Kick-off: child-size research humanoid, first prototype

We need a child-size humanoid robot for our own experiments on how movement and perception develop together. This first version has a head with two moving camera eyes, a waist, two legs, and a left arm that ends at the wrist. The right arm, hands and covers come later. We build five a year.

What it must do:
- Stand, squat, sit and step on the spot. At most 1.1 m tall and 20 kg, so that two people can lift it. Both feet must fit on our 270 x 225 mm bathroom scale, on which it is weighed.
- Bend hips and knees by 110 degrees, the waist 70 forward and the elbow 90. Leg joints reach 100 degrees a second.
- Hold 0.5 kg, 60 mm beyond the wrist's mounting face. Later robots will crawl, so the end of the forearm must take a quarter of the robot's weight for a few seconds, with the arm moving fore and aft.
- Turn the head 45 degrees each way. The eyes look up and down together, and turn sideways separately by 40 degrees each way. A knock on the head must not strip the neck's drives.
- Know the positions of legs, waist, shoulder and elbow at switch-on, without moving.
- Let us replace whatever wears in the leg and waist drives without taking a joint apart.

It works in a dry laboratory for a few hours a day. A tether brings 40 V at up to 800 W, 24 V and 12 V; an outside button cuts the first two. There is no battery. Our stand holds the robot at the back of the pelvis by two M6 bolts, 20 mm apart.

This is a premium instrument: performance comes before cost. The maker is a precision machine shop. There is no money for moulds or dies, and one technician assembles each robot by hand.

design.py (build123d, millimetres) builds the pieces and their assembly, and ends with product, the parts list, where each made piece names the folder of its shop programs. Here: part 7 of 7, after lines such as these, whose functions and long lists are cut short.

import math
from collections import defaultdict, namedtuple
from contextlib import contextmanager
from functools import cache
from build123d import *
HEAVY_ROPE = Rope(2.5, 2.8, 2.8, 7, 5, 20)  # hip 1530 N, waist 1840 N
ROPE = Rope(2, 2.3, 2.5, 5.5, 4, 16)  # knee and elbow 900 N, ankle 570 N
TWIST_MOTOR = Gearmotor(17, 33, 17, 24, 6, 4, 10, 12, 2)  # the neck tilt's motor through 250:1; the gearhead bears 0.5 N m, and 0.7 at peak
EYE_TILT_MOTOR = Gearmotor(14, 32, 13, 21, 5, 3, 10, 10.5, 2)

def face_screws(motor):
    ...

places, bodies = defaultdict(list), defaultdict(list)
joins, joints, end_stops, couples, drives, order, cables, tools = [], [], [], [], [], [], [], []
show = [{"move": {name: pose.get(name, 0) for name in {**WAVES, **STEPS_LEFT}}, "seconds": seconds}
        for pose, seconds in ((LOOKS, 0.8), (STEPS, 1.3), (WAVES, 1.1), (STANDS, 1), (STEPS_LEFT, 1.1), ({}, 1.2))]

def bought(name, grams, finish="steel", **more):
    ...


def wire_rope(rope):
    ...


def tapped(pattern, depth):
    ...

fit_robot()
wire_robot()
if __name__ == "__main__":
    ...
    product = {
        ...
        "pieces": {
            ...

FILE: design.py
            "Tilt gearmotor": bought("DC gear motor 13 x 19, 24 V, 14 mm planetary gearhead 246:1, encoder 400 lines", 38, "blackened steel", threads=tapped(face_screws(EYE_TILT_MOTOR), 4)),
            "Tilt gearmotor shaft": bought("DC gear motor 13 x 19, 24 V, 14 mm planetary gearhead 246:1, encoder 400 lines", 0.8),
            "Tilt timing pulley": bought("timing pulley MXL, 18 teeth, D bore 6", 1.3, "aluminium"),
            "Timing pulley": bought("timing pulley MXL, 18 teeth, D bore 3", 1.5, "aluminium"),
            "Twist gearmotor": bought("DC gear motor 17 x 24, 24 V, 17 mm planetary gearhead 250:1, encoder 512 lines", 72, "steel", threads=tapped(face_screws(TWIST_MOTOR), 4)),
            "Twist gearmotor shaft": bought("DC gear motor 17 x 24, 24 V, 17 mm planetary gearhead 250:1, encoder 512 lines", 1.5),
            "Upper arm rope": wire_rope(ROPE),
            "Waist front rope": wire_rope(HEAVY_ROPE),
            "Waist rope": wire_rope(HEAVY_ROPE),
            "Washer M2.5": {"bought": "ISO7089 M2.5"},
            "Washer M3": {"bought": "ISO7089 M3"},
            "Wrist pin": bought("hardened dowel pin, 3 m6 x 50", 2.8),
            "Wrist tendon": {"bought": "steel wire rope 7x19, 0.7 mm, with swaged stops", "material": "stainless steel 316", "finish": "blackened steel", "flexible": True},
        },
        "bodies": bodies,
        "joins": joins,
        "joints": joints,
        "stops": end_stops,
        "couples": couples,
        "drives": drives,
        "tools": tools,
        "balances": True,
        # Rails, all from supplies outside and fused there. Each core has a contact of its own in one of the back plate's two sockets:
        # the power socket's 8 of 13 A carry 40 V and 24 V, the tether socket's 22 carry logic, CAN and FireWire.
        #   40 V, 20 A: the ten brushless drivers, in three chains (right leg, left leg, waist and chest), each with a slow 8 A fuse
        #   24 V, with a 2 A fuse for the JST PH contacts: the three brushed drivers, in one chain (forearm, eyes, neck).
        #   12 V, 3 A: logic, in the same cables, the inertial unit, and the cameras by FireWire.
        #   3.3 V: made on each driver, for its controller, encoders and sensors.
        # The stop button is on the tether: it cuts 40 V and 24 V and leaves the logic on. A diode on each driver keeps the logic rail off the bridges,
        # and a brushless driver that reads its motor rail low shorts the windings by its lower switches, whose gates the logic rail feeds. There is no brake and no fan.
        # A brushless driver gives two motors 3 A, 5.8 A peak, by PHASES, and measures their current both ways; it holds one on a size 14 gear to 3.9 A.
        # By SIGNAL it reads both motors' encoders and two joints' absolute sensors, each an encoder board on the axis or a sensor at the unit's hub:
        #   hip: hip pitch, hip roll; thigh: hip yaw, knee; shank: ankle pitch, ankle roll;
        #   waist: waist pitch and its sensor, waist roll; waist yaw: waist yaw, shoulder pitch, the sensors of waist roll and yaw;
        #   shoulder: shoulder roll, shoulder yaw, the sensors of shoulder pitch and yaw; elbow: elbow, the sensors of shoulder roll and elbow.
        # The four ports share CLOCK and DATA. Every sensor has its own SELECT, and lets go of DATA while that is high.
        # A brushed driver gives four gearmotors 1 A, and reads their encoders, by PIGTAIL:
        #   forearm: twist, wrist pitch, wrist yaw; neck: tilt, swing, pan and their Hall sensors; eye: tilt, both pans.
        # Each chain is a CAN bus, ended by the jumper on its last board; the inertial unit ends that of the head.
        # HARNESS names the two sockets of every cable, and the clips that hold it.
        "cables": cables,
        "order": order,
        "show": show,
        "spec": {"grams": 18500, "volts": 40, "watts": 800},
    }
